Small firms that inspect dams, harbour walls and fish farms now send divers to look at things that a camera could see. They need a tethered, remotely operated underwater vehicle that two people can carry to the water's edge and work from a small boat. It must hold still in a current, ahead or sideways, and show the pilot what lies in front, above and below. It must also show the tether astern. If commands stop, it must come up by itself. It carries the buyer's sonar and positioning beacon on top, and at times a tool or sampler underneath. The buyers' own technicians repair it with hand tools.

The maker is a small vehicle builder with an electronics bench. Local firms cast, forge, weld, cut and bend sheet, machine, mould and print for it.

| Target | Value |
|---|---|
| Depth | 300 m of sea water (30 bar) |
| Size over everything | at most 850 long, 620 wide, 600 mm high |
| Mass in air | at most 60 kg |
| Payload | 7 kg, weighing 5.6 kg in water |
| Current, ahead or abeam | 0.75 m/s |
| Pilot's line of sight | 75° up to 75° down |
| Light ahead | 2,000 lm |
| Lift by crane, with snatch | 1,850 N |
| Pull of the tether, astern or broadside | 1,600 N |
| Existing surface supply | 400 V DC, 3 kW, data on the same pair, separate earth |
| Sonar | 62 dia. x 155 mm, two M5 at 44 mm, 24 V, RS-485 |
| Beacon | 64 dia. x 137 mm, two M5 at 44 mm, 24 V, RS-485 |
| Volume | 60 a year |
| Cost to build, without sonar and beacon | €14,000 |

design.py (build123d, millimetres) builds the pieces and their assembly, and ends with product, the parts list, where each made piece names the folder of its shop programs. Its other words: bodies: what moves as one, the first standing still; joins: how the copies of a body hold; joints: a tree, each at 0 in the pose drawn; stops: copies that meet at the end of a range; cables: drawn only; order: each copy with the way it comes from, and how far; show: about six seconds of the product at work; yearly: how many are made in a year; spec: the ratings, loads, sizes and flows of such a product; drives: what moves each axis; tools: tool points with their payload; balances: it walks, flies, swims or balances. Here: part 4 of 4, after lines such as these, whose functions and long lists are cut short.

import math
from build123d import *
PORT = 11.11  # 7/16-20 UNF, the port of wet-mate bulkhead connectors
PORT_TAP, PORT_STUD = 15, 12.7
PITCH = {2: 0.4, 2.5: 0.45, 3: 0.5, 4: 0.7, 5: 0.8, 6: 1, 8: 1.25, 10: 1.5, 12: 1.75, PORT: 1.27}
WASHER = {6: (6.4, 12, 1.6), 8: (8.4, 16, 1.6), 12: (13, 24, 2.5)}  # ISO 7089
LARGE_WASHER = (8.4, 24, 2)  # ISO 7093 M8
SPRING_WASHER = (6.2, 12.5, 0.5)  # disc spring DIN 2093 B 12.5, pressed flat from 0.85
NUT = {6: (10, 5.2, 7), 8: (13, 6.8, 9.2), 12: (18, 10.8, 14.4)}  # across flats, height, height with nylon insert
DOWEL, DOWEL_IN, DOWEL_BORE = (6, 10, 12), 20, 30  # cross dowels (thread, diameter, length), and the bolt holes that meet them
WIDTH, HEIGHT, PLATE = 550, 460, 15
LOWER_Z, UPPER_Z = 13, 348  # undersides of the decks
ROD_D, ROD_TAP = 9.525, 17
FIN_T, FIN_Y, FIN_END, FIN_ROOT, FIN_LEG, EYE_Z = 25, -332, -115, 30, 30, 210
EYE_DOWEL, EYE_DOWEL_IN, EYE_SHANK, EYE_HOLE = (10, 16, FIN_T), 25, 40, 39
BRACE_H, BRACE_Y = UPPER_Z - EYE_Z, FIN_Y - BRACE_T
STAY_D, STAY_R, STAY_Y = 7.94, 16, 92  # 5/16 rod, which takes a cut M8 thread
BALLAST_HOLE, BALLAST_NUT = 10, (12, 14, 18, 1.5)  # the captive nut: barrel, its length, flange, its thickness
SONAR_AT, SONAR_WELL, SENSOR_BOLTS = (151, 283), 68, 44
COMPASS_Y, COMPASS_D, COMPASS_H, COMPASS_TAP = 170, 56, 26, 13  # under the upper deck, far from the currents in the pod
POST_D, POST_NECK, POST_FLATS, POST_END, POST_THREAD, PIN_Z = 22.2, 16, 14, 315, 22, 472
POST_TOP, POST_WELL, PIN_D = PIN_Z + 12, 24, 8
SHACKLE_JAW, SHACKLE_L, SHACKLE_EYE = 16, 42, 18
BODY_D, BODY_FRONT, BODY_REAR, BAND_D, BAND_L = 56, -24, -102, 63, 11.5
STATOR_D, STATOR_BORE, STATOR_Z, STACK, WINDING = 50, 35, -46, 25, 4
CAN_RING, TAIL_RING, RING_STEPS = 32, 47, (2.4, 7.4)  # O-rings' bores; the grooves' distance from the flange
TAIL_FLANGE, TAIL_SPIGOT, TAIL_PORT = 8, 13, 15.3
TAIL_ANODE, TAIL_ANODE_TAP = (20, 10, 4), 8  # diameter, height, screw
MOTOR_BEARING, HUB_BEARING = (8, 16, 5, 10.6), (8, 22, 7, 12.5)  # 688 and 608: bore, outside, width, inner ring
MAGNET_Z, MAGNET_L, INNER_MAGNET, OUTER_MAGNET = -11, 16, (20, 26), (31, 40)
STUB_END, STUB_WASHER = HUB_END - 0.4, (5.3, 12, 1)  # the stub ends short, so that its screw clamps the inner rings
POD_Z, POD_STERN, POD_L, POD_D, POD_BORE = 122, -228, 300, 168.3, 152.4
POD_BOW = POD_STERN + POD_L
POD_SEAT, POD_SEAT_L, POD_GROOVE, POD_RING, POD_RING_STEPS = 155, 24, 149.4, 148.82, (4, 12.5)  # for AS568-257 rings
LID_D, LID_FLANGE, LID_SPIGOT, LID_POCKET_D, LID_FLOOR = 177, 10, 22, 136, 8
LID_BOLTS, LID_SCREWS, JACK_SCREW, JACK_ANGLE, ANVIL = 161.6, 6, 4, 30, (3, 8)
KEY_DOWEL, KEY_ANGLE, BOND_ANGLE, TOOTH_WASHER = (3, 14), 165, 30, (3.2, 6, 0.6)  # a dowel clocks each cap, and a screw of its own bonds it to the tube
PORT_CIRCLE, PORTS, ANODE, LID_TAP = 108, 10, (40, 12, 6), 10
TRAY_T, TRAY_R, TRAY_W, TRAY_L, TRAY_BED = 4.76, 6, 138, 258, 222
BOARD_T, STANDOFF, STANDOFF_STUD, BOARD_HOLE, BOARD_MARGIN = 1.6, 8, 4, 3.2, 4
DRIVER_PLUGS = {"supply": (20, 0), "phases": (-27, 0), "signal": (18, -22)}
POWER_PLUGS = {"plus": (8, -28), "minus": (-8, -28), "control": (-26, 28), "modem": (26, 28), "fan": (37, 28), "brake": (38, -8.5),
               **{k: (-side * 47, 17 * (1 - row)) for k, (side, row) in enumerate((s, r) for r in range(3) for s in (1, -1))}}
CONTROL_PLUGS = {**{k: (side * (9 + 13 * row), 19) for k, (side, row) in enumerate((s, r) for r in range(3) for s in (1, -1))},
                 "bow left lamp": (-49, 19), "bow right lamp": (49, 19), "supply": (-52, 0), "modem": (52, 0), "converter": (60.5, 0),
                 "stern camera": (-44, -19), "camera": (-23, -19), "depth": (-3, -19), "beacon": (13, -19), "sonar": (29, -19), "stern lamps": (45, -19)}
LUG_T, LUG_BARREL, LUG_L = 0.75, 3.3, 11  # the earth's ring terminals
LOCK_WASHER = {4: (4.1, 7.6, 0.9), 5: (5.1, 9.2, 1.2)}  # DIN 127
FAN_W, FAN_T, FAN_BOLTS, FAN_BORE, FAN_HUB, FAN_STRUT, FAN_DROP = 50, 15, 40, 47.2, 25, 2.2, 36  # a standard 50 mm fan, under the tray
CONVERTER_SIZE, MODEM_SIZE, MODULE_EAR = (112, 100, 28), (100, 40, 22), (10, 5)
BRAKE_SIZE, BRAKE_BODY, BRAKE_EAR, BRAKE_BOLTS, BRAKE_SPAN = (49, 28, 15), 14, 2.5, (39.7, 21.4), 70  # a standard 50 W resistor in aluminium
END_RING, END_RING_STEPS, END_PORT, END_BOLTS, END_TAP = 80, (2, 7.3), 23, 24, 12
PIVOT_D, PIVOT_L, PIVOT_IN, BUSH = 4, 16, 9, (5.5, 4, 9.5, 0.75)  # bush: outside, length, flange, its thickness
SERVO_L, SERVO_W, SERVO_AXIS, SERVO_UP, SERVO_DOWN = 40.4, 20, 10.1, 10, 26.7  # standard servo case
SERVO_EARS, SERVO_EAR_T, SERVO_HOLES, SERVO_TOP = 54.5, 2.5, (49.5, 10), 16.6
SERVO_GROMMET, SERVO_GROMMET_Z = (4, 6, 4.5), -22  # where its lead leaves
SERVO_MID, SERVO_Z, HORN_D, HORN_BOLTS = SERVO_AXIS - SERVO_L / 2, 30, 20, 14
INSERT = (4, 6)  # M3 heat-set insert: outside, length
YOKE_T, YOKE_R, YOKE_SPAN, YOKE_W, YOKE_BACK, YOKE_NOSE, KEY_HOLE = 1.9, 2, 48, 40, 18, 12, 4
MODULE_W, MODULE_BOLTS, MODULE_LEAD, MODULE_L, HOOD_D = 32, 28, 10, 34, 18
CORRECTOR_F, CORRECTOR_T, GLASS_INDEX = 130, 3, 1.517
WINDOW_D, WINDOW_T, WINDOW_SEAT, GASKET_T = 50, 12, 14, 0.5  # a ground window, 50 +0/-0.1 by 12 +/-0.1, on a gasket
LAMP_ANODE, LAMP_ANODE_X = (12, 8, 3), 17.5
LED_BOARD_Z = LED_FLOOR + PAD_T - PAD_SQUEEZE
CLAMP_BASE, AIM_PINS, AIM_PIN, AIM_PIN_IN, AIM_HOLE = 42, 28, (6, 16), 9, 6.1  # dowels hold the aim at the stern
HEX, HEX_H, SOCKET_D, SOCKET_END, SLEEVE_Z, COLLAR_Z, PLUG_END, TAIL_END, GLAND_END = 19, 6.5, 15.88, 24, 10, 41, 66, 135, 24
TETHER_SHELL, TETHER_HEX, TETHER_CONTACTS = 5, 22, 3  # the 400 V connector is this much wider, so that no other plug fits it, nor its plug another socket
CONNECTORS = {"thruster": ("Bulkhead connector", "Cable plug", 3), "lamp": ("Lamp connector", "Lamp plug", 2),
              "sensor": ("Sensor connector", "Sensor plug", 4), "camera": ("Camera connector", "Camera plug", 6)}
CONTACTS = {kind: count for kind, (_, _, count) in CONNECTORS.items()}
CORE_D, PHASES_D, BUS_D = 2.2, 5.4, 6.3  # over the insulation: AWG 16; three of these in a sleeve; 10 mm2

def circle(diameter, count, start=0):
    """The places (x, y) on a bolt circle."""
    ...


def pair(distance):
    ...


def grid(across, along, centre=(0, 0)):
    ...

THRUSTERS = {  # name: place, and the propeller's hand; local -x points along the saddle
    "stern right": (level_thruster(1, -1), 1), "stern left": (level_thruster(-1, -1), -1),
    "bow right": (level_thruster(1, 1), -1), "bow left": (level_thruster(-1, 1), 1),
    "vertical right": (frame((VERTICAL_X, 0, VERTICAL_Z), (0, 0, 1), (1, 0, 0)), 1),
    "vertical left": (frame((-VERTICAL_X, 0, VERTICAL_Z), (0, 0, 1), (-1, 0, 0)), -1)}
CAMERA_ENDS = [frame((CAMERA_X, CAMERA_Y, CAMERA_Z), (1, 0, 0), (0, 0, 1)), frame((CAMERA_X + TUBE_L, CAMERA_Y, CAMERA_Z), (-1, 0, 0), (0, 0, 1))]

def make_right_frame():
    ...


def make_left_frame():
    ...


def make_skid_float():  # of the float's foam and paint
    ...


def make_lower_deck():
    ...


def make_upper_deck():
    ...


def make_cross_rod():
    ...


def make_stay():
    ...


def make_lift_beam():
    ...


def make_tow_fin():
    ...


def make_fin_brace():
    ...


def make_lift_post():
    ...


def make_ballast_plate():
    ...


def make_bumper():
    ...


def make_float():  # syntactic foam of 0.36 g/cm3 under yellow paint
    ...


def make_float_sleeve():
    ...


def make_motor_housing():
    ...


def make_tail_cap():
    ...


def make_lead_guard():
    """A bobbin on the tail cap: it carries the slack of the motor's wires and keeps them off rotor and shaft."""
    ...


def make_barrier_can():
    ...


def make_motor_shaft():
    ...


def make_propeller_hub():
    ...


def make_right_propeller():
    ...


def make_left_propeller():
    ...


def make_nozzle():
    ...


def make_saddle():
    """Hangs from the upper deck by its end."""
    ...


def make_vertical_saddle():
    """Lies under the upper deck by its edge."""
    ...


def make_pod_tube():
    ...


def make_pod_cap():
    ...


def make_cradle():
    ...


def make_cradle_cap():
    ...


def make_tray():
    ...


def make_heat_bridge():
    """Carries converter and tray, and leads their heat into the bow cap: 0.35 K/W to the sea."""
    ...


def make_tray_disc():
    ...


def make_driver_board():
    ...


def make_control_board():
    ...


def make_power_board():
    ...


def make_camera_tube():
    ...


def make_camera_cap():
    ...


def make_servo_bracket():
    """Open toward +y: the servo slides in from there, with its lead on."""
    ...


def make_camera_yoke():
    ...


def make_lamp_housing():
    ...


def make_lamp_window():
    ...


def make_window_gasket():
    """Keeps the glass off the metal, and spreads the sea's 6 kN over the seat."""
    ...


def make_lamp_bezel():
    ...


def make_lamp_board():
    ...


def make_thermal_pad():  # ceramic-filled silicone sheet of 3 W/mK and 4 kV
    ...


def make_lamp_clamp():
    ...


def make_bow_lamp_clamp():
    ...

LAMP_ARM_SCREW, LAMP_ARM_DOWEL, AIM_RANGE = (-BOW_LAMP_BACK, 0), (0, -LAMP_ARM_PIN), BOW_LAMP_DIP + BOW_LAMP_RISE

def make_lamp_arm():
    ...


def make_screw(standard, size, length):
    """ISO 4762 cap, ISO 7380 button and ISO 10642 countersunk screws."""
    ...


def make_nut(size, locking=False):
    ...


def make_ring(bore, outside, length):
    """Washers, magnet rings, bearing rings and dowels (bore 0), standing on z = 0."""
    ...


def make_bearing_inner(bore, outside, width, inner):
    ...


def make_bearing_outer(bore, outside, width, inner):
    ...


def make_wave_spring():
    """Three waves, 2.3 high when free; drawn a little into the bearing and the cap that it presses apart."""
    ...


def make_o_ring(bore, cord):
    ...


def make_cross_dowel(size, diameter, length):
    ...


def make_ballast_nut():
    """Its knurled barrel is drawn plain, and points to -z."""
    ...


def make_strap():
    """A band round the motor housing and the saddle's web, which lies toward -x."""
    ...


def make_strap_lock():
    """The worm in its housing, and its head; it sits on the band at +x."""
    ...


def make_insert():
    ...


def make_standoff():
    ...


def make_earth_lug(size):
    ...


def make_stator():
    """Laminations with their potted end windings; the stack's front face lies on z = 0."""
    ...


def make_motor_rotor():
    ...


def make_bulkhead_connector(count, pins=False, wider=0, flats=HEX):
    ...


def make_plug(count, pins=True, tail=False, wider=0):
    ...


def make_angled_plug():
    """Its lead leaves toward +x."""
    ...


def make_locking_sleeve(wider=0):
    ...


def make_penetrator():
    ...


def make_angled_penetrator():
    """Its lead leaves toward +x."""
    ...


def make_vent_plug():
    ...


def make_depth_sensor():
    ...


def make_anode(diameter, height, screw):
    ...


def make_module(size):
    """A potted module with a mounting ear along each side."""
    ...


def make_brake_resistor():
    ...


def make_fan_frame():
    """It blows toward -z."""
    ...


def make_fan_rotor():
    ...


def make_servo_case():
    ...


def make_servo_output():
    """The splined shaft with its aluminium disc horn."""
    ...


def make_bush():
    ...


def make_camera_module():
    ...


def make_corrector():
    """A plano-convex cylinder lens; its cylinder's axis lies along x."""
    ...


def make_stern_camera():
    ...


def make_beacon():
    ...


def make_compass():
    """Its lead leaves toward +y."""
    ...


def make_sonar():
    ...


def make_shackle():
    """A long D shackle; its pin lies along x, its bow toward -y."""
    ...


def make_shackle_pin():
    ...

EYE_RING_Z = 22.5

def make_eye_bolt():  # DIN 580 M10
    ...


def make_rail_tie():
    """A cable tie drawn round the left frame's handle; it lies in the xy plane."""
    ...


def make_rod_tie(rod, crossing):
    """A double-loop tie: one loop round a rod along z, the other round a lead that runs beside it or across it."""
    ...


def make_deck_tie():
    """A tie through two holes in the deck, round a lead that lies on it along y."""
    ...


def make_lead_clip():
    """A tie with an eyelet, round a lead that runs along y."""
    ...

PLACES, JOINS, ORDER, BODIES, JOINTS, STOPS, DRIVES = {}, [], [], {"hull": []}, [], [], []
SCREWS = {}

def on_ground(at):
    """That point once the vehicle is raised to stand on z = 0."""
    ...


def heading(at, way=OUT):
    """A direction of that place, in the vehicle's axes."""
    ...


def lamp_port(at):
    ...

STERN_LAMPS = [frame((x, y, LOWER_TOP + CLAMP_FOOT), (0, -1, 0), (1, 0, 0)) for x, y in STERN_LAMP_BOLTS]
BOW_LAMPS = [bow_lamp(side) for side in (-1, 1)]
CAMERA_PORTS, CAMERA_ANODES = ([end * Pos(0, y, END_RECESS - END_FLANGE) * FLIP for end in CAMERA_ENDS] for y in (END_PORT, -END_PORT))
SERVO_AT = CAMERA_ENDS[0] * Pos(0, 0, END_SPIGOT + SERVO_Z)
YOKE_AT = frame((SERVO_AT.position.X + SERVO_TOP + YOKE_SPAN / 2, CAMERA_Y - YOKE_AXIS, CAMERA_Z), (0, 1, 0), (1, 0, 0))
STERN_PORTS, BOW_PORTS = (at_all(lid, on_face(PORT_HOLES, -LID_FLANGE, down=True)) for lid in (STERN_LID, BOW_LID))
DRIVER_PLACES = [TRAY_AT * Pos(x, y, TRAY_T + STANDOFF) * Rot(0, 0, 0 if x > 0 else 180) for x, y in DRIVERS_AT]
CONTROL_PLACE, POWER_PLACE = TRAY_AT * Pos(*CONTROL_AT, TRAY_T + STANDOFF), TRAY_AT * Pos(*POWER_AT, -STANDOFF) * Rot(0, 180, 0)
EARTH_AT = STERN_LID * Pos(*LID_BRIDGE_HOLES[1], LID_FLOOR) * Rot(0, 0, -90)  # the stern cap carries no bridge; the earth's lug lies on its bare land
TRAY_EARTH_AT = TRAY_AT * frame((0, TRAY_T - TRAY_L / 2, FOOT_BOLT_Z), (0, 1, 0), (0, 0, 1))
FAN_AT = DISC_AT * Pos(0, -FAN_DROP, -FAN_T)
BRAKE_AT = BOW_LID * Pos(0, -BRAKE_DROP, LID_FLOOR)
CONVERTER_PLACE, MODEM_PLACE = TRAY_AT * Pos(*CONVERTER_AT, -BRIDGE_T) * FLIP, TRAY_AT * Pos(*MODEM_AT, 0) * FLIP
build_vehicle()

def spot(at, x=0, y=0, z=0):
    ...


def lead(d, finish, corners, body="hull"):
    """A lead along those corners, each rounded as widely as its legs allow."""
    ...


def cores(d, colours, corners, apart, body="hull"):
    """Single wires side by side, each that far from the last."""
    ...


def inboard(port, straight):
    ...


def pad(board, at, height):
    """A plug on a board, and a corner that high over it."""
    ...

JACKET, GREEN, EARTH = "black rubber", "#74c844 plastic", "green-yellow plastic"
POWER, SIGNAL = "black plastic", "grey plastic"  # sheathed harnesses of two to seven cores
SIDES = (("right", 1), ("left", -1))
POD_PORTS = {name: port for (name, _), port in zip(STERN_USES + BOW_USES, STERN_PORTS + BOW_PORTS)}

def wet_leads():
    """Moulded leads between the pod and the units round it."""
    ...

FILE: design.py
def pod_wires():
    def from_port(port, board, at, height, d, finish):
        start, bend = inboard(POD_PORTS[port], 41 if POD_PORTS[port] in STERN_PORTS else 18)
        rise = [(math.copysign(52 if abs(bend.X) > 52 else 43, bend.X), bend.Y, POD_Z + 12 + height)] if bend.Z < POD_Z + 1 else []
        return lead(d, finish, [start, bend, *rise, *pad(board, at, height)[::-1]])

    def round_tray(under, over, side):
        """From under the tray, up through the gap at its edge."""
        (start, drop), (end, top), edge = under, over, side * (TRAY_W / 2 + 1.8)
        return [start, drop, *([(side * 60, top.Y + math.copysign(12, drop.Y - top.Y), 90)] if abs(top.Y - drop.Y) > 40 else []), (edge, top.Y, 100), (edge, top.Y, top.Z), top, end]

    def terminal(x, straight, z=20):
        """On the converter's aft face."""
        return [spot(CONVERTER_PLACE, x, CONVERTER_SIZE[1] / 2 + y, z) for y in (0, straight)]

    wires = []
    for k, (name, driver) in enumerate(zip([f"{group} {side}" for group in ("bow", "vertical", "stern") for side, _ in SIDES], DRIVER_PLACES)):
        side = 1 - 2 * (k % 2)
        wires += [from_port(name, driver, DRIVER_PLUGS["phases"], 28 + 4 * (k // 2), PHASES_D, POWER),
                  *cores(CORE_D, ("red", "black"), round_tray(pad(POWER_PLACE, POWER_PLUGS[k], 20), pad(driver, DRIVER_PLUGS["supply"], 16), side), (-side * 1.7, 1.7, 1.7)),
                  lead(2, SIGNAL, [*pad(CONTROL_PLACE, CONTROL_PLUGS[k], 25 - 2 * (k // 2)), *pad(driver, DRIVER_PLUGS["signal"], 25 - 2 * (k // 2))[::-1]])]
    for name, height in (("camera", 44), ("beacon", 30), ("stern lamps", 19), ("sonar", 24), ("stern camera", 47), ("bow left lamp", 43), ("bow right lamp", 43)):
        wires.append(from_port(name, CONTROL_PLACE, CONTROL_PLUGS[name], height, 2.5, SIGNAL))
    line, link, feed = ([spot(MODEM_PLACE, x, 0, MODEM_SIZE[2] + z) for z in (0, 18)] for x in (20, 34, -20))
    depth, tether, terminals = inboard(POD_PORTS["depth"], 16), inboard(POD_PORTS["tether"], 40), BRAKE_SPAN / 2 - 2
    pmbus = [spot(CONVERTER_PLACE, CONVERTER_SIZE[0] / 2 - MODULE_EAR[0] + x, -20, 20) for x in (0, 11)]  # on the converter's flank, far from its 400 V
    return wires + [
        *[lead(CORE_D, "white plastic", [*[at + Vector(0, side * 2.5, 0) for at in pad(POWER_PLACE, POWER_PLUGS["brake"], 37.5 - 1.5 * side)], (side * 1.5 - 35, 0, 71),
                                        (side * terminals, 32, 71), (side * terminals, POD_BOW - LID_FLOOR - BRAKE_SIZE[2] / 2, 71),
                                        spot(BRAKE_AT, side * terminals, 0, BRAKE_SIZE[2] / 2)]) for side in (-1, 1)],
        lead(2, SIGNAL, [*depth, (28, 47, 82), (40, 53, 100), (40, 53, 156), (0, 44, 170), (0, 10, 188), *pad(CONTROL_PLACE, CONTROL_PLUGS["depth"], 54)[::-1]]),
        lead(4.5, POWER, [*tether, (40, tether[1].Y, 140), (40, tether[1].Y, 70), (26, -110, 70), *terminal(26, 24)[::-1]]),
        lead(2.5, POWER, [*tether, (35, tether[1].Y, 140), (35, tether[1].Y, 80), *line[::-1]]),
        lead(1.8, EARTH, [*inboard(POD_PORTS["tether"], 14), spot(EARTH_AT, 24, -20, 9), spot(EARTH_AT, 30, 0, LUG_BARREL / 2),
                          spot(EARTH_AT, LUG_L - 2, 0, LUG_BARREL / 2)]),
        lead(1.8, EARTH, [spot(EARTH_AT, LUG_L - 2, 0, LUG_BARREL / 2), spot(EARTH_AT, 24, 0, LUG_BARREL / 2), spot(EARTH_AT, 24, 18, 6), spot(EARTH_AT, -36, 18, 6),
                          spot(TRAY_EARTH_AT, 25, 0, LUG_BARREL / 2), spot(TRAY_EARTH_AT, LUG_L - 2, 0, LUG_BARREL / 2)]),
        *cores(1.2, ("red", "black"), [spot(FAN_AT, 0, -FAN_W / 2, 1), spot(FAN_AT, 0, -FAN_W / 2 - 6, 1), spot(FAN_AT, 0, -FAN_W / 2 - 6, -30),
                                       *pad(POWER_PLACE, POWER_PLUGS["fan"], 40)[::-1]], (1.3, 0, 0)),
        *[lead(BUS_D, f"{colour} plastic", [terminal(-POWER_PLUGS[pole][0], 0)[0], *pad(POWER_PLACE, POWER_PLUGS[pole], 23)[::-1]]) for pole, colour in (("plus", "red"), ("minus", "black"))],
        lead(2.8, POWER, round_tray(pad(POWER_PLACE, POWER_PLUGS["control"], 36), pad(CONTROL_PLACE, CONTROL_PLUGS["supply"], 16), -1)),
        lead(2, POWER, [*pad(POWER_PLACE, POWER_PLUGS["modem"], 33), *feed[::-1]]),
        lead(2.5, SIGNAL, round_tray(link, pad(CONTROL_PLACE, CONTROL_PLUGS["modem"], 18), 1)),
        lead(2, SIGNAL, [*pmbus, (56, -20, 80), (56, -124, 80), (TRAY_W / 2 + 1.8, -130, 102), (TRAY_W / 2 + 1.8, -132, 144), *pad(CONTROL_PLACE, CONTROL_PLUGS["converter"], 16)[::-1]])]


def unit_wires():
    near = CAMERA_ENDS[0]
    coil, middle = STATOR_Z - STACK - WINDING, BODY_REAR + TAIL_SPIGOT + 6
    wires = cores(1.1, ("brown", "red", "orange"), [*inboard(CAMERA_PORTS[0], 11), spot(near, 29, 18, 21), spot(near, 29, 0, 21), spot(SERVO_AT, SERVO_AXIS + SERVO_GROMMET[0], 0, SERVO_GROMMET_Z)], (0.8, -0.8, 0.5))
    for name, (at, _) in THRUSTERS.items():
        for k, colour in enumerate(("blue", "white", "red")):  # their slack lies round the lead guard
            x, radius = TAIL_PORT + (1 - k) * CORE_D, 22.8 - k * CORE_D
            loop = circle(2 * radius / math.cos(math.pi / 12), 12)[2:9 + k]
            end = circle(STATOR_D - 7.6, 12)[9 + k]
            wires.append(lead(CORE_D - 0.1, f"{colour} plastic", [spot(at, x, 0, BODY_REAR - TAIL_FLANGE + PORT_STUD), *[spot(at, *on, middle) for on in ((x, 0), *loop, end)], spot(at, *end, coil)]))
    for at, body in zip(STERN_LAMPS + BOW_LAMPS, ("hull", "hull", "bow left lamp", "bow right lamp")):
        wires += cores(1.5, ("red", "black"), [spot(lamp_port(at), z=-PORT_STUD), spot(at, z=LED_BOARD_Z)], heading(at, (4.2, 0, 0)), body)
    fixed = lead(2, SIGNAL, [*inboard(CAMERA_PORTS[0], 10), spot(near, 0, 33, 28), spot(near, 0, 33, 40), spot(near, 24, 24, 42), spot(near, 24, 24, 54)])
    moving = lead(2, SIGNAL, [spot(YOKE_AT, -14, 12, -14), spot(YOKE_AT, 0, 0, -16), spot(YOKE_AT, z=YOKE_T)], "camera")
    return wires + [{**fixed, "through": fixed["through"] + moving["through"]}]  # a loop between the two gives the tilt its slack


# Supply: the tether brings 400 V DC, 7.5 A, and the data on the same pair, to the wide receptacle in the stern cap, which takes no other plug;
#   from there to the converter's 10 A fuse and the modem's fused coupler. A third core earths the stern cap at a screw of its own. A bond wire earths
#   the tray, and through the heat bridge the bow cap; a bond screw on a toothed washer joins each cap to the tube.
#   The stop button and the insulation monitor are at the surface and open that supply; a bleed resistor on the power board drains the bus.
# 48 V, 62 A: converter > 10 mm2 wires on M5 terminals of 85 A > power board > six outputs, each fused at 12 A > AWG 16 > driver board > AWG 16 > wet lead > stator.
#   A motor takes 6 A at 0.75 N m: 39 A with all six and the low rails. Its driver limits it to 10 A by a shunt, and reads the rotor's angle from the back EMF.
#   The controller reads the converter's current and heat by PMBus, and scales the thrusters' demands so that the tether gives 3 kW at most.
#   The motors have no brakes. What they give back in a stop goes power board > chopper > 15 A fuse > white wires > brake resistor on the bow cap: the bus stays under 54 V.
# 24 V, 5 A: power board > control board's 6.3 A fuse and clamp > a fuse and a MOSFET for each lamp plug (four lamps, 0.6 A each);
#   a fuse for the sonar, 0.2 A, and one for beacon and compass, 0.27 A. The sea cools the lamps; in air the controller lets them burn for a minute.
#   The stern lamps share a plug, and so do beacon and compass; each such lead parts at a moulded splice
# 12 V, 3 A: power board > modem 0.5 A, fan 0.1 A.   12 V, 3 A: control board > a fuse for each camera, 0.2 A each.
# 6 V, 3 A: control board > fuse > camera lead > tilt servo, with its pulse.
# 3.3 V, 0.5 A: control board, from 24 V through a diode and a store that outlasts a fuse's blowing > controller, attitude, humidity (leak) and depth sensors (I2C).
# Signals: control board > grey harnesses > drivers (pulse out, fault back); beacon, compass and sonar (the green lead) by RS-485; video and commands > modem.
# No plug fits a socket of another voltage. In the sea: lamps 2 contacts, thrusters 3, sensors 4, cameras 6. On the power board: 48 V VH, 24 V Micro-Fit, 12 V XH, brake XT30.
# The stern cap's wires have 150 of slack and in-line plugs, which are parted before the chassis is drawn; they are drawn taut and whole
# Each motor's wires have 80 of slack and bullet plugs, which are joined before the tail cap goes home; the plugs are left out
CABLES = wet_leads() + pod_wires() + unit_wires()


def copies(piece, shape):
    return [at * shape for at in PLACES[piece]]


def screw_copies(name):
    return copies(name, make_screw(*SCREWS[name]))


if __name__ == "__main__":
    assembly = Compound(children=[
        *copies("Right frame", make_right_frame()),  # Right frame
        *copies("Left frame", make_left_frame()),  # Left frame
        *copies("Lower deck", make_lower_deck()),  # Lower deck
        *copies("Upper deck", make_upper_deck()),  # Upper deck
        *copies("Cross rod", make_cross_rod()),  # Cross rod
        *copies("Stay", make_stay()),  # Stay
        *copies("Lift beam", make_lift_beam()),  # Lift beam
        *copies("Lift post", make_lift_post()),  # Lift post
        *copies("Ballast plate", make_ballast_plate()),  # Ballast plate
        *copies("Bumper", make_bumper()),  # Bumper
        *copies("Skid float", make_skid_float()),  # Skid float
        *copies("Float", make_float()),  # Float
        *copies("Float sleeve", make_float_sleeve()),  # Float sleeve
        *copies("Motor housing", make_motor_housing()),  # Motor housing
        *copies("Tail cap", make_tail_cap()),  # Tail cap
        *copies("Barrier can", make_barrier_can()),  # Barrier can
        *copies("Motor shaft", make_motor_shaft()),  # Motor shaft
        *copies("Propeller hub", make_propeller_hub()),  # Propeller hub
        *copies("Right propeller", make_right_propeller()),  # Right propeller
        *copies("Left propeller", make_left_propeller()),  # Left propeller
        *copies("Nozzle", make_nozzle()),  # Nozzle
        *copies("Saddle", make_saddle()),  # Saddle
        *copies("Vertical saddle", make_vertical_saddle()),  # Vertical saddle
        *copies("Pod tube", make_pod_tube()),  # Pod tube
        *copies("Pod cap", make_pod_cap()),  # Pod cap
        *copies("Cradle", make_cradle()),  # Cradle
        *copies("Cradle cap", make_cradle_cap()),  # Cradle cap
        *copies("Tray", make_tray()),  # Tray
        *copies("Tray disc", make_tray_disc()),  # Tray disc
        *copies("Driver board", make_driver_board()),  # Driver board
        *copies("Control board", make_control_board()),  # Control board
        *copies("Power board", make_power_board()),  # Power board
        *copies("Camera tube", make_camera_tube()),  # Camera tube
        *copies("Camera cap", make_camera_cap()),  # Camera cap
        *copies("Servo bracket", make_servo_bracket()),  # Servo bracket
        *copies("Camera yoke", make_camera_yoke()),  # Camera yoke
        *copies("Lamp housing", make_lamp_housing()),  # Lamp housing
        *copies("Window gasket", make_window_gasket()),  # Window gasket
        *copies("Lamp bezel", make_lamp_bezel()),  # Lamp bezel
        *copies("Lamp board", make_lamp_board()),  # Lamp board
        *copies("Lamp clamp", make_lamp_clamp()),  # Lamp clamp
        *copies("Lamp arm", make_lamp_arm()),  # Lamp arm
        *copies("Thermal pad", make_thermal_pad()),  # Thermal pad
        *copies("Tow fin", make_tow_fin()),  # Tow fin
        *copies("Heat bridge", make_heat_bridge()),  # Heat bridge
        *copies("Lead guard", make_lead_guard()),  # Lead guard
        *copies("Fin brace", make_fin_brace()),  # Fin brace
        *copies("Bow lamp clamp", make_bow_lamp_clamp()),  # Bow lamp clamp
        *copies("Lamp window", make_lamp_window()),  # Lamp window
        *copies("Strap", make_strap()),  # Strap
        *copies("Strap lock", make_strap_lock()),  # Strap lock
        *copies("Motor stator", make_stator()),  # Motor stator
        *copies("Motor rotor", make_motor_rotor()),  # Motor rotor
        *copies("Inner coupling ring", make_ring(*INNER_MAGNET, MAGNET_L)),  # Inner coupling ring
        *copies("Outer coupling ring", make_ring(*OUTER_MAGNET, MAGNET_L)),  # Outer coupling ring
        *copies("Motor bearing inner", make_bearing_inner(*MOTOR_BEARING)),  # Motor bearing inner
        *copies("Motor bearing outer", make_bearing_outer(*MOTOR_BEARING)),  # Motor bearing outer
        *copies("Hub bearing inner", make_bearing_inner(*HUB_BEARING)),  # Hub bearing inner
        *copies("Hub bearing outer", make_bearing_outer(*HUB_BEARING)),  # Hub bearing outer
        *copies("Wave spring", make_wave_spring()),  # Wave spring
        *copies("Can O-ring", make_o_ring(CAN_RING, 2)),  # Can O-ring
        *copies("Tail O-ring", make_o_ring(TAIL_RING, 2)),  # Tail O-ring
        *copies("Window O-ring", make_o_ring(WINDOW_D, 2)),  # Window O-ring
        *copies("Camera O-ring", make_o_ring(END_RING, 2.5)),  # Camera O-ring
        *copies("Pod O-ring", make_o_ring(POD_RING, 3.53)),  # Pod O-ring
        *copies("Port O-ring", make_o_ring(13, 1.5)),  # Port O-ring
        *copies("Bulkhead connector", make_bulkhead_connector(CONTACTS["thruster"])),  # Bulkhead connector
        *copies("Motor connector", make_bulkhead_connector(CONTACTS["thruster"], pins=True)),  # Motor connector
        *copies("Lamp connector", make_bulkhead_connector(CONTACTS["lamp"])),  # Lamp connector
        *copies("Sensor connector", make_bulkhead_connector(CONTACTS["sensor"])),  # Sensor connector
        *copies("Camera connector", make_bulkhead_connector(CONTACTS["camera"])),  # Camera connector
        *copies("Tether receptacle", make_bulkhead_connector(TETHER_CONTACTS, pins=True, wider=TETHER_SHELL, flats=TETHER_HEX)),  # Tether receptacle
        *copies("Tether dummy plug", make_plug(TETHER_CONTACTS, pins=False, wider=TETHER_SHELL)),  # Tether dummy plug
        *copies("Tether dummy plug sleeve", make_locking_sleeve(TETHER_SHELL)),  # Tether dummy plug sleeve
        *copies("Angled plug", make_angled_plug()),  # Angled plug
        *copies("Angled plug sleeve", make_locking_sleeve()),  # Angled plug sleeve
        *copies("Cable plug", make_plug(CONTACTS["thruster"])),  # Cable plug
        *copies("Locking sleeve", make_locking_sleeve()),  # Locking sleeve
        *copies("Motor plug", make_plug(CONTACTS["thruster"], pins=False)),  # Motor plug
        *copies("Motor plug sleeve", make_locking_sleeve()),  # Motor plug sleeve
        *copies("Lamp plug", make_plug(CONTACTS["lamp"])),  # Lamp plug
        *copies("Lamp plug sleeve", make_locking_sleeve()),  # Lamp plug sleeve
        *copies("Sensor plug", make_plug(CONTACTS["sensor"])),  # Sensor plug
        *copies("Sensor plug sleeve", make_locking_sleeve()),  # Sensor plug sleeve
        *copies("Camera plug", make_plug(CONTACTS["camera"])),  # Camera plug
        *copies("Camera plug sleeve", make_locking_sleeve()),  # Camera plug sleeve
        *copies("Dummy plug", make_plug(CONTACTS["sensor"], tail=True)),  # Dummy plug
        *copies("Dummy plug sleeve", make_locking_sleeve()),  # Dummy plug sleeve
        *copies("Penetrator", make_penetrator()),  # Penetrator
        *copies("Angled penetrator", make_angled_penetrator()),  # Angled penetrator
        *copies("Vent plug", make_vent_plug()),  # Vent plug
        *copies("Depth sensor", make_depth_sensor()),  # Depth sensor
        *copies("Anode", make_anode(*ANODE)),  # Anode
        *copies("Thruster anode", make_anode(*TAIL_ANODE)),  # Thruster anode
        *copies("Lamp anode", make_anode(*LAMP_ANODE)),  # Lamp anode
        *copies("Brake resistor", make_brake_resistor()),  # Brake resistor
        *copies("Converter", make_module(CONVERTER_SIZE)),  # Converter
        *copies("Tether modem", make_module(MODEM_SIZE)),  # Tether modem
        *copies("Fan frame", make_fan_frame()),  # Fan frame
        *copies("Fan rotor", make_fan_rotor()),  # Fan rotor
        *copies("Servo case", make_servo_case()),  # Servo case
        *copies("Servo output", make_servo_output()),  # Servo output
        *copies("Camera module", make_camera_module()),  # Camera module
        *copies("Corrector lens", make_corrector()),  # Corrector lens
        *copies("Stern camera", make_stern_camera()),  # Stern camera
        *copies("Beacon", make_beacon()),  # Beacon
        *copies("Sonar", make_sonar()),  # Sonar
        *copies("Compass", make_compass()),  # Compass
        *copies("Pivot bush", make_bush()),  # Pivot bush
        *copies("Pivot dowel", make_ring(0, PIVOT_D, PIVOT_L)),  # Pivot dowel
        *copies("Jack dowel", make_ring(0, *ANVIL)),  # Jack dowel
        *copies("Key dowel", make_ring(0, *KEY_DOWEL)),  # Key dowel
        *copies("Aim dowel", make_ring(0, *AIM_PIN)),  # Aim dowel
        *copies("Shackle", make_shackle()),  # Shackle
        *copies("Shackle pin", make_shackle_pin()),  # Shackle pin
        *copies("Tether eye", make_eye_bolt()),  # Tether eye
        *copies("Rail tie", make_rail_tie()),  # Rail tie
        *copies("Rod tie", make_rod_tie(ROD_D, crossing=False)),  # Rod tie
        *copies("Stay tie", make_rod_tie(STAY_D, crossing=True)),  # Stay tie
        *copies("Loop tie", make_rod_tie(STAY_D, crossing=False)),  # Loop tie
        *copies("Deck tie", make_deck_tie()),  # Deck tie
        *copies("Lead clip", make_lead_clip()),  # Lead clip
        *copies("Cross dowel", make_cross_dowel(*DOWEL)),  # Cross dowel
        *copies("Eye dowel", make_cross_dowel(*EYE_DOWEL)),  # Eye dowel
        *copies("Ballast nut", make_ballast_nut()),  # Ballast nut
        *copies("Standoff", make_standoff()),  # Standoff
        *copies("Stub washer", make_ring(*STUB_WASHER)),  # Stub washer
        *copies("Insert", make_insert()),  # Insert
        *copies("Nut M8", make_nut(8)),  # Nut M8
        *screw_copies("Button screw M2.5x6"),  # Button screw M2.5x6
        *screw_copies("Button screw M3x5"),  # Button screw M3x5
        *screw_copies("Button screw M3x6"),  # Button screw M3x6
        *screw_copies("Button screw M5x10"),  # Button screw M5x10
        *screw_copies("Button screw M5x25"),  # Button screw M5x25
        *screw_copies("Button screw M6x25"),  # Button screw M6x25
        *screw_copies("Button screw M6x30"),  # Button screw M6x30
        *screw_copies("Cap screw M2x6"),  # Cap screw M2x6
        *screw_copies("Cap screw M2.5x10"),  # Cap screw M2.5x10
        *screw_copies("Cap screw M3x10"),  # Cap screw M3x10
        *screw_copies("Cap screw M3x14"),  # Cap screw M3x14
        *screw_copies("Cap screw M3x16"),  # Cap screw M3x16
        *screw_copies("Cap screw M3x8"),  # Cap screw M3x8
        *screw_copies("Cap screw M4x10"),  # Cap screw M4x10
        *screw_copies("Cap screw M4x12"),  # Cap screw M4x12
        *screw_copies("Cap screw M4x16"),  # Cap screw M4x16
        *screw_copies("Cap screw M4x25"),  # Cap screw M4x25
        *screw_copies("Cap screw M4x6"),  # Cap screw M4x6
        *screw_copies("Cap screw M5x10"),  # Cap screw M5x10
        *screw_copies("Cap screw M5x20"),  # Cap screw M5x20
        *screw_copies("Cap screw M5x30"),  # Cap screw M5x30
        *screw_copies("Cap screw M6x20"),  # Cap screw M6x20
        *screw_copies("Cap screw M6x60"),  # Cap screw M6x60
        *screw_copies("Cap screw M8x50"),  # Cap screw M8x50
        *screw_copies("Cap screw M8x60"),  # Cap screw M8x60
        *screw_copies("Cap screw M8x90"),  # Cap screw M8x90
        *copies("Earth lug M4", make_earth_lug(4)),  # Earth lug M4
        *copies("Earth lug M5", make_earth_lug(5)),  # Earth lug M5
        *copies("Lock nut M12", make_nut(12, locking=True)),  # Lock nut M12
        *copies("Lock nut M6", make_nut(6, locking=True)),  # Lock nut M6
        *copies("Lock nut M8", make_nut(8, locking=True)),  # Lock nut M8
        *copies("Lock washer M4", make_ring(*LOCK_WASHER[4])),  # Lock washer M4
        *copies("Lock washer M5", make_ring(*LOCK_WASHER[5])),  # Lock washer M5
        *screw_copies("Sunk screw M6x25"),  # Sunk screw M6x25
        *screw_copies("Sunk screw M6x30"),  # Sunk screw M6x30
        *screw_copies("Sunk screw M6x35"),  # Sunk screw M6x35
        *screw_copies("Sunk screw M6x40"),  # Sunk screw M6x40
        *screw_copies("Sunk screw M8x70"),  # Sunk screw M8x70
        *copies("Toothed washer", make_ring(*TOOTH_WASHER)),  # Toothed washer
        *copies("Large washer M8", make_ring(*LARGE_WASHER)),  # Large washer M8
        *copies("Washer M12", make_ring(*WASHER[12])),  # Washer M12
        *copies("Spring washer M6", make_ring(*SPRING_WASHER)),  # Spring washer M6
        *copies("Washer M6", make_ring(*WASHER[6])),  # Washer M6
        *copies("Washer M8", make_ring(*WASHER[8])),  # Washer M8
    ])


def made(folder, material, finish, **more):
    return {"folder": folder, "material": material, "finish": finish, **more}


def bought(name, material, finish, grams=None, threads=None, **more):
    return {"bought": name, "material": material, "finish": finish, **({"grams": grams} if grams else {}), **({"threads": threads} if threads else {}), **more}


def thread(male, size, start, end, pitch=None):
    return {"male": male, "d": size, "pitch": pitch or PITCH[size], "from": list(start), "to": list(end)}


def sockets(size, points, depth, z=0):
    return [thread(False, size, (x, y, z), (x, y, z + depth)) for x, y in points]


def stainless(name, **more):
    return bought(name, "stainless steel 316", "stainless steel", **more)


def cross_dowel(size, diameter, length, grams):
    return stainless(f"cross dowel barrel nut M{size}, {diameter} x {length}, slotted, A4", grams=grams,
                     threads=[thread(False, size, (-diameter / 2, 0, -length / 2), (diameter / 2, 0, -length / 2))])


def o_ring(size):
    return bought(f"ORING {size}", "rubber NBR", "black rubber")


def connector(count, contacts):
    return stainless(f"wet-mate bulkhead connector, small shell, {count} {contacts}, keyed, 7/16-20 UNF, 600 V, {10 if count < 6 else 5} A a contact", grams=34,
                     threads=[*STUD, thread(True, SOCKET_D, (0, 0, HEX_H), (0, 0, SOCKET_END), 1.41)])


def plug(piece, kind, count, contacts, grams=14, sleeve=None):
    name = f"wet-mate {kind}, moulded, {count} {contacts}, keyed, with locking sleeve"
    return {piece: bought(name, "chloroprene", "black rubber", grams), sleeve or f"{piece} sleeve": bought(name, "acetal (POM)", "#a81824 plastic", 13, SLEEVE_THREAD)}


ALLOY, BLACK, WHITE, ANODISED, STEEL = "aluminium 6061-T6", "#1a1a1c plastic", "#e4e4e8 plastic", "#17171a anodised aluminium", "stainless steel"
STUD = [thread(True, PORT, (0, 0, 0), (0, 0, -PORT_STUD))]
SLEEVE_THREAD = [thread(False, SOCKET_D, (0, 0, SLEEVE_Z), (0, 0, SOCKET_END), 1.41)]
MOTOR = "frameless torque motor 50 x 25, bore 26, 48 V, 0.75 N m, 3000 rpm"
COUPLING = "magnet coupling, inner ring 20 x 26 and sealed outer ring 31 x 40, 16 long, 8 poles, 3 N m"
SERVO = "hobby servo standard 55 g, metal gears, 1 N m, 6 V, with disc horn"
WIDE_DUMMY = "wet-mate dummy plug, large shell, with locking sleeve"
FAN = "axial fan 50 x 50 x 15, 12 V, 21 m3/h"
SHACKLE = "long D shackle 8 mm with self-locking screw pin, A4, 400 kg"

product = {
    "name": "Inspection ROV",
    "yearly": 60,
    "pieces": {
        "Right frame": made("right_frame", "PP", WHITE),
        "Left frame": made("left_frame", "PP", WHITE),
        "Lower deck": made("lower_deck", "PP", WHITE),
        "Upper deck": made("upper_deck", "PP", BLACK),
        "Cross rod": made("cross_rod", "stainless steel 316", STEEL),  # strain-hardened bar of 690 MPa proof
        "Stay": made("stay", "stainless steel 316", STEEL),

        "Lift beam": made("lift_beam", ALLOY, ANODISED),
        "Lift post": made("lift_post", "stainless steel 316", STEEL),
        "Ballast plate": made("ballast_plate", "stainless steel 316", STEEL),
        "Bumper": made("bumper", "HDPE", BLACK),
        "Float": made("float", "foam", "#e6dc32 paint"),  # syntactic foam, which is rigid
        "Skid float": made("skid_float", "foam", "#e6dc32 paint"),
        "Float sleeve": made("float_sleeve", "acetal (POM)", WHITE),
        "Motor housing": made("motor_housing", ALLOY, ANODISED),
        "Tail cap": made("tail_cap", ALLOY, ANODISED),
        "Barrier can": made("barrier_can", "titanium grade 2", "titanium"),
        "Motor shaft": made("motor_shaft", "stainless steel 420", STEEL),
        "Propeller hub": made("propeller_hub", "PVC", "dark grey plastic"),
        "Right propeller": made("right_propeller", "PA6-GF30", BLACK),
        "Left propeller": made("left_propeller", "PA6-GF30", BLACK),
        "Nozzle": made("nozzle", "PA6-GF30", BLACK),
        "Saddle": made("saddle", "acetal (POM)", BLACK),
        "Vertical saddle": made("vertical_saddle", "acetal (POM)", BLACK),
        "Pod tube": made("pod_tube", ALLOY, ANODISED),
        "Pod cap": made("pod_cap", ALLOY, ANODISED),
        "Cradle": made("cradle", "acetal (POM)", BLACK),
        "Cradle cap": made("cradle_cap", "acetal (POM)", BLACK),
        "Tray": made("tray", "aluminium 5052-H32", "aluminium"),
        "Tray disc": made("tray_disc", "acetal (POM)", BLACK),
        "Driver board": made("driver_board", "FR4", "green plastic"),
        "Control board": made("control_board", "FR4", "green plastic"),
        "Power board": made("power_board", "FR4", "green plastic"),
        "Camera tube": made("camera_tube", "PC", "clear"),
        "Camera cap": made("camera_cap", ALLOY, ANODISED),
        "Servo bracket": made("servo_bracket", "PA12", BLACK),
        "Camera yoke": made("camera_yoke", "aluminium 5052-H32", ANODISED),
        "Lamp housing": made("lamp_housing", ALLOY, ANODISED),
        "Window gasket": made("window_gasket", "acetal (POM)", BLACK),
        "Lamp bezel": made("lamp_bezel", ALLOY, ANODISED),
        "Lamp board": made("lamp_board", "FR4", "white plastic"),
        "Lamp clamp": made("lamp_clamp", "acetal (POM)", BLACK),
        "Lamp arm": made("lamp_arm", "acetal (POM)", BLACK),
        "Thermal pad": made("thermal_pad", "silicone", "grey rubber"),
        "Tow fin": made("tow_fin", "acetal (POM)", BLACK),
        "Heat bridge": made("heat_bridge", ALLOY, "aluminium"),
        "Lead guard": made("lead_guard", "PA12", BLACK),
        "Fin brace": made("fin_brace", "stainless steel 316", "#17171a paint"),
        "Bow lamp clamp": made("bow_lamp_clamp", "acetal (POM)", BLACK),
        "Lamp window": bought(f"round ground window, {WINDOW_D} x {WINDOW_T}, toughened borosilicate glass, 40 bar, diameter +0/-0.1, thickness +/-0.1, edge fine-ground", "glass", "clear", 52),
        "Strap": stainless("endless hose clamp band 9 x 0.7, A4, cut from the roll", grams=10, flexible=True),
        "Strap lock": stainless("worm-drive lock for endless 9 mm hose clamp band, A4", grams=11),
        "Motor stator": bought(MOTOR, "laminated silicon steel, copper", "copper", 185),
        "Motor rotor": bought(MOTOR, "steel ring with neodymium magnets", "nickel", 78),
        "Inner coupling ring": bought(COUPLING, "neodymium", "nickel", 26),
        "Outer coupling ring": bought(COUPLING, "neodymium", "nickel", 58),
        "Motor bearing inner": {"bought": "BEARING 688"},
        "Motor bearing outer": {"bought": "BEARING 688"},
        "Hub bearing inner": bought("BEARING 608", "zirconia ceramic", "white plastic"),
        "Hub bearing outer": bought("BEARING 608", "zirconia ceramic", "white plastic"),
        "Wave spring": bought("wave spring for a 16 mm bearing, free height 2.3, 44 N at 1.6", "spring steel", "blackened steel", 0.2, flexible=True),
        "Can O-ring": o_ring(f"{CAN_RING}x2"),
        "Tail O-ring": o_ring(f"{TAIL_RING}x2"),
        "Window O-ring": o_ring(f"{WINDOW_D}x2"),
        "Camera O-ring": o_ring(f"{END_RING}x2.5"),
        "Pod O-ring": o_ring(f"{POD_RING}x3.53"),
        "Port O-ring": o_ring("13x1.5"),
        **{piece: connector(count, "sockets") for piece, _, count in CONNECTORS.values()},
        "Motor connector": connector(CONTACTS["thruster"], "pins"),
        "Tether receptacle": bought("wet-mate bulkhead connector, large shell, 3 pins, keyed, 7/16-20 UNF, 600 V, 15 A a contact", "stainless steel 316", STEEL, 52,
                                    [*STUD, thread(True, SOCKET_D + TETHER_SHELL, (0, 0, HEX_H), (0, 0, SOCKET_END), 1.41)]),
        "Tether dummy plug": bought(WIDE_DUMMY, "chloroprene", "black rubber", 20),
        "Tether dummy plug sleeve": bought(WIDE_DUMMY, "acetal (POM)", "#c8381c plastic", 17, [{**SLEEVE_THREAD[0], "d": SOCKET_D + TETHER_SHELL}]),
        **plug("Cable plug", "cable plug", CONTACTS["thruster"], "pins", sleeve="Locking sleeve"),
        **plug("Motor plug", "cable plug", CONTACTS["thruster"], "sockets"),
        **plug("Angled plug", "right-angle cable plug", CONTACTS["thruster"], "sockets", 15),
        **plug("Lamp plug", "cable plug", CONTACTS["lamp"], "pins"),
        **plug("Sensor plug", "cable plug", CONTACTS["sensor"], "pins"),
        **plug("Camera plug", "cable plug", CONTACTS["camera"], "pins"),
        **plug("Dummy plug", "dummy plug", CONTACTS["sensor"], "pins", 16),
        "Penetrator": bought("cable penetrator, 7/16-20 UNF, for 6 mm cable, 1000 m", ALLOY, ANODISED, 14, STUD),
        "Angled penetrator": bought("right-angle cable penetrator, 7/16-20 UNF, for 6 mm cable, 1000 m", ALLOY, ANODISED, 16, STUD),
        "Vent plug": bought("vacuum test and vent plug, 7/16-20 UNF", ALLOY, ANODISED, 10, STUD),
        "Depth sensor": bought("depth and temperature sensor, 30 bar, I2C, 3.3 V, 7/16-20 UNF", "stainless steel 316", STEEL, 36, STUD),
        "Anode": bought("zinc anode 40 x 12", "zinc", "zinc", 88),
        "Thruster anode": bought("zinc anode 20 x 10", "zinc", "zinc", 17),
        "Lamp anode": bought("zinc anode 12 x 8", "zinc", "zinc", 4),
        "Brake resistor": bought("wirewound resistor in an aluminium housing, 1.2 ohm, 50 W", "aluminium case", "#c8a040 anodised aluminium", 32),
        "Converter": bought("isolated DC-DC converter module, 400 V to 48 V, 3 kW, 95 %, with 10 A input fuse, PMBus and thermal cut-out", "potted aluminium case", "aluminium", 700),
        "Tether modem": bought("power-line Ethernet modem with video and serial server and fused 600 V line coupler, 12 V 6 W", "aluminium case", "aluminium", 110),
        "Fan frame": bought(FAN, "pbt, glass-filled", "black plastic", 18.6),
        "Fan rotor": bought(FAN, "pbt, glass-filled, on a steel ring magnet", "dark grey plastic", 12.8),
        "Servo case": bought(SERVO, "pa6, glass-filled", "black plastic", 54),
        "Servo output": bought(SERVO, ALLOY, "aluminium", 4, sockets(3, circle(HORN_BOLTS, 2), -3, SERVO_TOP)),
        "Camera module": bought("full-HD low-light camera module 32 x 32 with M12 lens, 12 V 2 W", "ABS", "black plastic", 28, sockets(2, grid(MODULE_BOLTS, MODULE_BOLTS), 6)),
        "Corrector lens": bought(f"plano-convex cylinder lens, {HOOD_D} mm round, f {CORRECTOR_F} mm, glass", "glass", "clear", 1.8),
        "Stern camera": bought("subsea camera 50 mm, 300 m, 12 V 2 W", ALLOY, ANODISED, 260),
        "Beacon": bought("USBL positioning beacon, 300 m, 24 V 6 W", "polyurethane, aluminium", BLACK, 560, sockets(5, pair(SENSOR_BOLTS), 13)),
        "Sonar": bought("scanning sonar head, 300 m, 24 V 5 W", "polyurethane, aluminium", BLACK, 650, sockets(5, pair(SENSOR_BOLTS), 13)),
        "Compass": bought("subsea heading sensor, three-axis compass, 300 m, 24 V 0.5 W, RS-485", "acetal (POM), potted", BLACK, 95, sockets(6, pair(SENSOR_BOLTS), COMPASS_TAP)),
        "Pivot bush": bought("flanged plain bush 4 x 5.5 x 4, flange 9.5, plastic", "filled pa6 with solid lubricant", "dark grey plastic", 0.13),
        "Pivot dowel": stainless(f"ISO2338 {PIVOT_D}x{PIVOT_L}"),
        "Jack dowel": stainless(f"ISO2338 {ANVIL[0]}x{ANVIL[1]}"),
        "Key dowel": stainless(f"ISO2338 {KEY_DOWEL[0]}x{KEY_DOWEL[1]}"),
        "Aim dowel": stainless(f"ISO2338 {AIM_PIN[0]}x{AIM_PIN[1]}"),
        "Shackle": stainless(SHACKLE, grams=65, threads=[thread(False, PIN_D, (-SHACKLE_JAW / 2, 0, 0), (-SHACKLE_JAW / 2 - PIN_D, 0, 0))]),
        "Shackle pin": stainless(SHACKLE, grams=16, threads=[thread(True, PIN_D, (0, 0, -SHACKLE_JAW - PIN_D), (0, 0, -SHACKLE_JAW - 2 * PIN_D))]),
        "Tether eye": stainless("eye bolt M10 with long shank, 230 kg, A4", grams=105, threads=[thread(True, EYE_DOWEL[0], (0, 0, 0), (0, 0, -EYE_SHANK))]),
        "Rail tie": bought("heavy cable tie, 9 wide, closed round a 15 x 24 rail", "pa66", "black plastic", 2),
        "Rod tie": bought("double-loop cable tie, 3.6 wide, closed round a rod and a lead beside it", "pa66", "black plastic", 0.5),
        "Stay tie": bought("double-loop cable tie, 3.6 wide, closed round a rod and a lead across it", "pa66", "black plastic", 0.5),
        "Loop tie": bought("double-loop cable tie, 3.6 wide, closed round a stay and a lead beside it", "pa66", "black plastic", 0.5),
        "Lead clip": bought("cable tie with an eyelet for M5, 3.6 wide, closed round a lead", "pa66", "black plastic", 0.4),
        "Deck tie": bought("cable tie, 3.6 wide, closed through the deck round a lead", "pa66", "black plastic", 0.5),
        "Cross dowel": cross_dowel(*DOWEL, 5.5),
        "Eye dowel": cross_dowel(*EYE_DOWEL, 30),
        "Ballast nut": stainless("flanged press-in insert for plastics, knurled, M8 x 14, A4", grams=9, threads=sockets(8, [(0, 0)], -BALLAST_NUT[1] - BALLAST_NUT[3], BALLAST_NUT[3])),
        "Standoff": bought("male-female hexagon standoff M3 x 8 + 4, 5.5 across flats, brass", "brass", "brass", 1.7,
                           [thread(True, 3, (0, 0, 0), (0, 0, -STANDOFF_STUD)), *sockets(3, [(0, 0)], -6, STANDOFF)]),
        **{f"Earth lug M{size}": bought(f"crimp ring terminal M{size}, bare, 0.5-1.5 mm2", "copper, tinned", "tin", 0.5) for size in LOCK_WASHER},
        **{f"Lock washer M{size}": stainless(f"spring lock washer M{size}, DIN 127 B, A4", grams=0.3) for size in LOCK_WASHER},
        "Stub washer": stainless("washer 5.3 x 12 x 1, NF E 25-514, A4", grams=0.7),
        "Toothed washer": stainless("serrated lock washer M3, DIN 6798 A, A4", grams=0.1),
        "Large washer M8": stainless("large washer ISO7093 M8, 24 x 2, A4", grams=6.3),
        "Insert": {"bought": f"INSERT M3x{INSERT[1]}"},
        "Nut M8": stainless("ISO4032 M8"),
        **{f"Lock nut M{size}": stainless(f"ISO7040 M{size}") for size in NUT},
        **{f"Washer M{size}": stainless(f"ISO7089 M{size}") for size in WASHER},
        "Spring washer M6": stainless("disc spring washer DIN 2093 B 12.5, 12.5 x 6.2 x 0.5, A4, free height 0.85, 330 N when flat", grams=0.4),
        **{name: stainless(f"{standard} M{size}x{length}") for name, (standard, size, length) in SCREWS.items()},
    },
    "bodies": BODIES,
    "joins": JOINS,
    "joints": [{**joint, "at": on_ground(joint["at"])} for joint in JOINTS],
    "stops": STOPS,
    "drives": DRIVES,
    "tools": [{"on": "Lower deck-1", "at": on_ground((0, 0, LOWER_Z)), "payload_kg": 7}],
    "balances": True,
    "cables": CABLES,
    "order": ORDER,
    "show": [
        {"move": {"bow left lamp aim": AIM_RANGE}, "seconds": 0.7},
        {"light": True, "seconds": 0.3},
        {"move": {"vertical right propeller": -1080, "vertical left propeller": 1080, "camera tilt": 80}, "seconds": 1.5, "steady": True},
        {"move": {"stern right propeller": 1440, "stern left propeller": -1440, "bow right propeller": 1440, "bow left propeller": -1440, "camera tilt": 0},
         "seconds": 2, "steady": True},
        {"move": {"stern right propeller": 2520, "stern left propeller": -360, "bow right propeller": 2520, "bow left propeller": -360,
                  "vertical right propeller": 0, "vertical left propeller": 0, "camera tilt": -60}, "seconds": 2, "steady": True},
    ],
    "spec": {
        "size": [WIDTH, 735, 598],
        "volts": 400, "watts": 3000, "ip": 68,
        "loads": [{"in": "Pod tube-1", "bar": 30}, {"in": "Camera tube-1", "bar": 30}, {"in": "Lamp housing-1", "bar": 30},  # the sea at 300 m, which presses from outside
                  {"on": "Lift post-1", "newtons": 1850, "way": [0, 0, 1], "at": on_ground((0, 0, PIN_Z))},  # a snatch of 3 g with the payload
                  *[{"on": "Tether eye-1", "newtons": 1600, "way": way, "at": on_ground((0, BRACE_Y - EYE_RING_Z, EYE_Z))}
                    for way in ([0, -1, 0], [1, 0, 0])]],  # hauled out by the tether, from astern or broadside, with a snatch of 2.8 g
        "grams": 58600,
    },
}
